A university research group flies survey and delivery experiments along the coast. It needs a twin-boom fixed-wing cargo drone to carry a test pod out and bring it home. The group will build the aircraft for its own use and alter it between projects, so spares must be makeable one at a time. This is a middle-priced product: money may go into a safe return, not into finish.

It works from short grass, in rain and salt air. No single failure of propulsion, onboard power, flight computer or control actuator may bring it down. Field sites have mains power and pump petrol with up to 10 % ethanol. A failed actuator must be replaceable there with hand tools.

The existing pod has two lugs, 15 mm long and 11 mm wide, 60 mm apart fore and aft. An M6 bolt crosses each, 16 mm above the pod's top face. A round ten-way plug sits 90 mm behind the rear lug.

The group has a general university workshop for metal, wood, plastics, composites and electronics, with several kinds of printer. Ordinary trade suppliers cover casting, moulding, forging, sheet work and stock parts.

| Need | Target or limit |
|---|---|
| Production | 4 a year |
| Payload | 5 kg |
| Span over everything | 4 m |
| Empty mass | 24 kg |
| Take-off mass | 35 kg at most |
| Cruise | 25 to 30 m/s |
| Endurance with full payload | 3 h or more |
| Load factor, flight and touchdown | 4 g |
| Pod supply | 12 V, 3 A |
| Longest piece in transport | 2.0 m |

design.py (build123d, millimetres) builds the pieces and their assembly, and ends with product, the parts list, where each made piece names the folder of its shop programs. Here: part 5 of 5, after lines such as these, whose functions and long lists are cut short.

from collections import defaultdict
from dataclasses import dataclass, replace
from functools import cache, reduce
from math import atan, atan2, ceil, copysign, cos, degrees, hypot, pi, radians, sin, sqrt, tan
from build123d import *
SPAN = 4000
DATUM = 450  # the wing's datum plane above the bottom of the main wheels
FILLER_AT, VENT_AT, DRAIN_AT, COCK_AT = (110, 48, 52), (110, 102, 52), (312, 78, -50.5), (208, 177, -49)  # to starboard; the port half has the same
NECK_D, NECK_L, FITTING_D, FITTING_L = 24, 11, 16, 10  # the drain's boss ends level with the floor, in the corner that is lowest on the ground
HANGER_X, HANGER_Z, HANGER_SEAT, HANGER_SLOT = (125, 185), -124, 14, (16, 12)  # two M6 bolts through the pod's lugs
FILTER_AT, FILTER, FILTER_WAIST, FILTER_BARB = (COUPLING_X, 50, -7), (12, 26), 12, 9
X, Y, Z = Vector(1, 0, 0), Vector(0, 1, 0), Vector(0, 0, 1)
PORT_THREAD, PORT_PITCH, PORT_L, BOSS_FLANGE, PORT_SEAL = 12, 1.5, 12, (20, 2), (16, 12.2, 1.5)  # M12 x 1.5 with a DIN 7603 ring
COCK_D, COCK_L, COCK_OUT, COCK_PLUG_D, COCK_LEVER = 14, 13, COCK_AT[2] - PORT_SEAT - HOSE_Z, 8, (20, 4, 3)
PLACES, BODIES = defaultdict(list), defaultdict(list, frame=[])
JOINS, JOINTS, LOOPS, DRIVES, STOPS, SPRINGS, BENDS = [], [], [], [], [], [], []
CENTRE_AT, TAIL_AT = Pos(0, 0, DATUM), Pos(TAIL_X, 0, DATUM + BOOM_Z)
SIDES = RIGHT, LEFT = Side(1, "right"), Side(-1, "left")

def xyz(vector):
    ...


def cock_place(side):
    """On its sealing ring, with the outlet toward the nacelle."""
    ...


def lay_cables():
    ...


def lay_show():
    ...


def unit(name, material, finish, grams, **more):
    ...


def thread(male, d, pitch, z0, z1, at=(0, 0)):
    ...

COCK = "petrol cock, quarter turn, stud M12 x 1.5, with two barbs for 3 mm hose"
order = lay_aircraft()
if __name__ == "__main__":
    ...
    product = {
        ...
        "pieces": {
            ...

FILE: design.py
            "Servo plug": unit("keyed in-line plug, 4 ways of 5 A", "PA6", "black plastic", 0.6),
            "Fuel cock": unit(COCK, "aluminium", "aluminium", 10, threads=[thread(True, PORT_THREAD, PORT_PITCH, 0, -PORT_L)]),
            "Cock lever": unit(COCK, "aluminium", "aluminium", 2),
            "Clunk": unit("felt-sleeved fuel clunk 9 x 22, for 3 mm hose", "brass", "brass", 10),
            "Vent valve": unit("roll-over tank vent valve, stud M12 x 1.5", "aluminium", "aluminium", 9,
                               threads=[thread(True, PORT_THREAD, PORT_PITCH, 0, -PORT_L)]),
            "Fuel filter": unit("in-line petrol filter 15 x 26, for 3 mm hose", "aluminium", "aluminium", 6),
            "Grommet": unit("split cable grommet 5 x 14, for a 3 mm panel", "rubber NBR", "black rubber", 1),
            "Rod gaiter": unit("pushrod bellows for a 3 mm rod and a 14 mm hole", "rubber FKM", "black rubber", 1, flexible=True),
            "Hose clip": unit("spring band hose clip for 5 mm hose", "spring steel", "zinc steel", 0.27, flexible=True),
            "Drive pin": unit("centre-grooved pin ISO 8742 4 x 16", "steel", "steel", 1.6),
            "Spring anchor": unit("grooved pin with neck DIN 1469 3 x 12", "steel", "zinc steel", 0.6),
            "Drain plug": unit("screw plug DIN908 M12x1.5, steel, hexagon socket 6", "mild steel S235", "zinc steel", 13.4,
                               threads=[thread(True, PORT_THREAD, PORT_PITCH, -2.25, -PORT_L)]),
            "Port seal": unit("fibre sealing ring 12 x 16 x 1.5", "vulcanised fibre", "#8a3324 plastic", 0.2),
            "Cap seal": unit("fibre sealing ring 20 x 26 x 1.5", "vulcanised fibre", "#8a3324 plastic", 1),
            "Board spacer": unit("nylon spacer sleeve 3.2 x 6 x 5", "PA6", "white plastic", 0.2),
            "Bearing outer ring": {"bought": "BEARING 608"},
            "Bearing inner ring": {"bought": "BEARING 608"},
            "Link screw": {"bought": "ISO4762 M3x16"},
            "Tiller screw": {"bought": "ISO4762 M3x20"},
            "Engine screw": {"bought": "ISO4762 M4x35"},
            "Hanger bolt": {"bought": "ISO4762 M6x40"},
            "Board screw": {"bought": "ISO4762 M3x14"},
            "Spinner screw": {"bought": "ISO4762 M3x14"},
            "Generator screw": {"bought": "ISO4762 M4x10"},
            "Bearer screw": {"bought": "ISO4762 M4x16"},
            "Wing screw": {"bought": "ISO4762 M4x16"},
            "Tailwheel screw": {"bought": "ISO4762 M4x35"},
            "Boom screw": {"bought": "ISO4762 M4x45"},
            "Firewall screw": {"bought": "ISO4762 M5x12"},
            "Pylon screw": {"bought": "ISO4762 M5x16"},
            "Front bolt": {"bought": "ISO4762 M5x35"},
            "Cowl screw": {"bought": "ISO7380 M3x8"},
            "Cup screw": {"bought": "ISO7380 M3x10"},
            "Rudder link screw": {"bought": "ISO7380 M3x16"},
            "Leg screw": {"bought": "ISO7380 M6x20"},
            "Servo screw": {"bought": "TAPPING 2.9x9.5"},
            "Plate screw": {"bought": "TAPPING 2.9x9.5"},
            "Cover screw": {"bought": "TAPPING 2.2x9.5"},
            "Hub set screw": {"bought": "ISO4026 M4x10"},
            "Tiller set screw": {"bought": "ISO4026 M4x6"},
            "Link nut": {"bought": "ISO10511 M3"},
            "Board nut": {"bought": "ISO10511 M3"},
            "Cup nut": {"bought": "ISO10511 M3"},
            "Front nut": {"bought": "ISO10511 M5"},
            "Damper nut": {"bought": "ISO10511 M4"},
            "Engine nut": {"bought": "ISO10511 M4"},
            "Kingpin nut": {"bought": "ISO10511 M5"},
            "Hanger nut": {"bought": "ISO10511 M6"},
            "Tailwheel nut": {"bought": "ISO10511 M4"},
            "Boom nut": {"bought": "ISO10511 M4"},
            "Isolator nut": {"bought": "ISO10511 M6"},
            "Axle nut": {"bought": "ISO10511 M8"},
            "Jam nut": {"bought": "ISO4032 M3"},
            "Propeller nut": {"bought": "ISO4032 M8x1"},
            "Propeller locknut": {"bought": "ISO4035 M8x1"},
            "Thrust washer": {"bought": "NYLON M6"},
            "Panel nut": {"bought": "ISO4035 M6x0.75"},
            "Axle clip": {"bought": "DIN6799 6"},
            "Kingpin clip": {"bought": "DIN6799 4"},
            "Washer M4": {"bought": "ISO7089 M4"},
            "Washer M5": {"bought": "ISO7089 M5"},
            "Washer M6": {"bought": "ISO7089 M6"},
            "Insert M3": {"bought": "INSERT M3x6"},
            "Insert M4": {"bought": "INSERT M4x8"},
            "Insert M5": {"bought": "INSERT M5x8"},
        },
        "bodies": BODIES,
        "joins": JOINS,
        "joints": JOINTS,
        "stops": STOPS,
        "loops": LOOPS,
        "springs": SPRINGS,
        "bends": BENDS,
        "drives": DRIVES,
        "tools": [{"on": "Pylon-1", "at": [sum(HANGER_X) / 2, 0, DATUM + HANGER_Z], "payload_kg": 5}],
        # The centre of gravity lies at 39 % of the mean chord empty and 35 % at 35 kg. The large tail puts the neutral point
        # at about 52 %, and at 46 % with the booms' bending at speed.
        "balances": True,
        "carries": [{"on": ["Hanger bolt-1", "Hanger bolt-2"], "newtons": 200}],  # the payload at 4 g
        # Each nacelle has the same supply and the same autopilot. Either side alone still flies the aircraft.
        # Rails:  raw, 6 V at idle to 30 V, 6 A: the generator's three phases (blue lead), through the power board's diode bridge.
        #         servo bus, 7 V: a 5 A step-down converter, held to 4.3 A, floats the LiFePO4 pack (red and black leads, rocker switch, 30 A fuse),
        #           which gives the peaks of seven servos (5 A each at stall, each behind its own fuse) and carries the bus at idle.
        #         payload, 12 V, 1.5 A from each side (red leads): stepped down from the generator, or at idle up from the servo bus.
        #         logic, 5 V 1.5 A and 3.3 V, and ignition: from either side's bus, through diodes and fuses (ribbon, purple cross link).
        # Servos: each has its own driver and position sensor, no brake, and a plug in its bay. Flap and ailerons: wing loom, wing plug, flat
        #           leads in the foam. Elevators and rudder: tail loom, a plug at each end of the boom, flat leads. Throttle: its own lead.
        #           Outer aileron and outer elevator take power and CAN from the other side; both autopilots are on both CAN buses.
        # Inputs: gyro, accelerometer and barometer on the board; GNSS, radio (with the safety pilot's sticks), camera or altimeter by grey
        #           leads; the pitot's sensor and the lamp share the wing loom; the Hall sensor goes to the ignition box. There is no fan.
        # Stop:   each ignition's supply runs through a relay, which is in only while an autopilot holds it, and through the hand switch.
        "cables": lay_cables(),
        "order": order,
        "show": lay_show(),
        "spec": {
            "size": [2270, SPAN, None],
            "grams": 24000,
            "volts": 7,
            # The port side bears the same as the starboard side
            "loads": [{"joint": d["joint"], "newton_metres": d["rated"]}
                      for d in DRIVES if d["joint"].startswith("right") and "throttle" not in d["joint"]],
            "flows": [{"of": "petrol", "bar": 0.05, "in": xyz(side(CENTRE_AT * Pos(FILLER_AT)).position + Z * (1 - NECK_L)),
                       "out": xyz((cock_place(side) * Pos(COCK_D / 2 + FILTER_BARB - 1, 0, COCK_OUT)).position),
                       "open": {f"{side.name} fuel cock": 0}, "shut": {f"{side.name} fuel cock": 90}, "bore": 2} for side in SIDES],
        },
    }
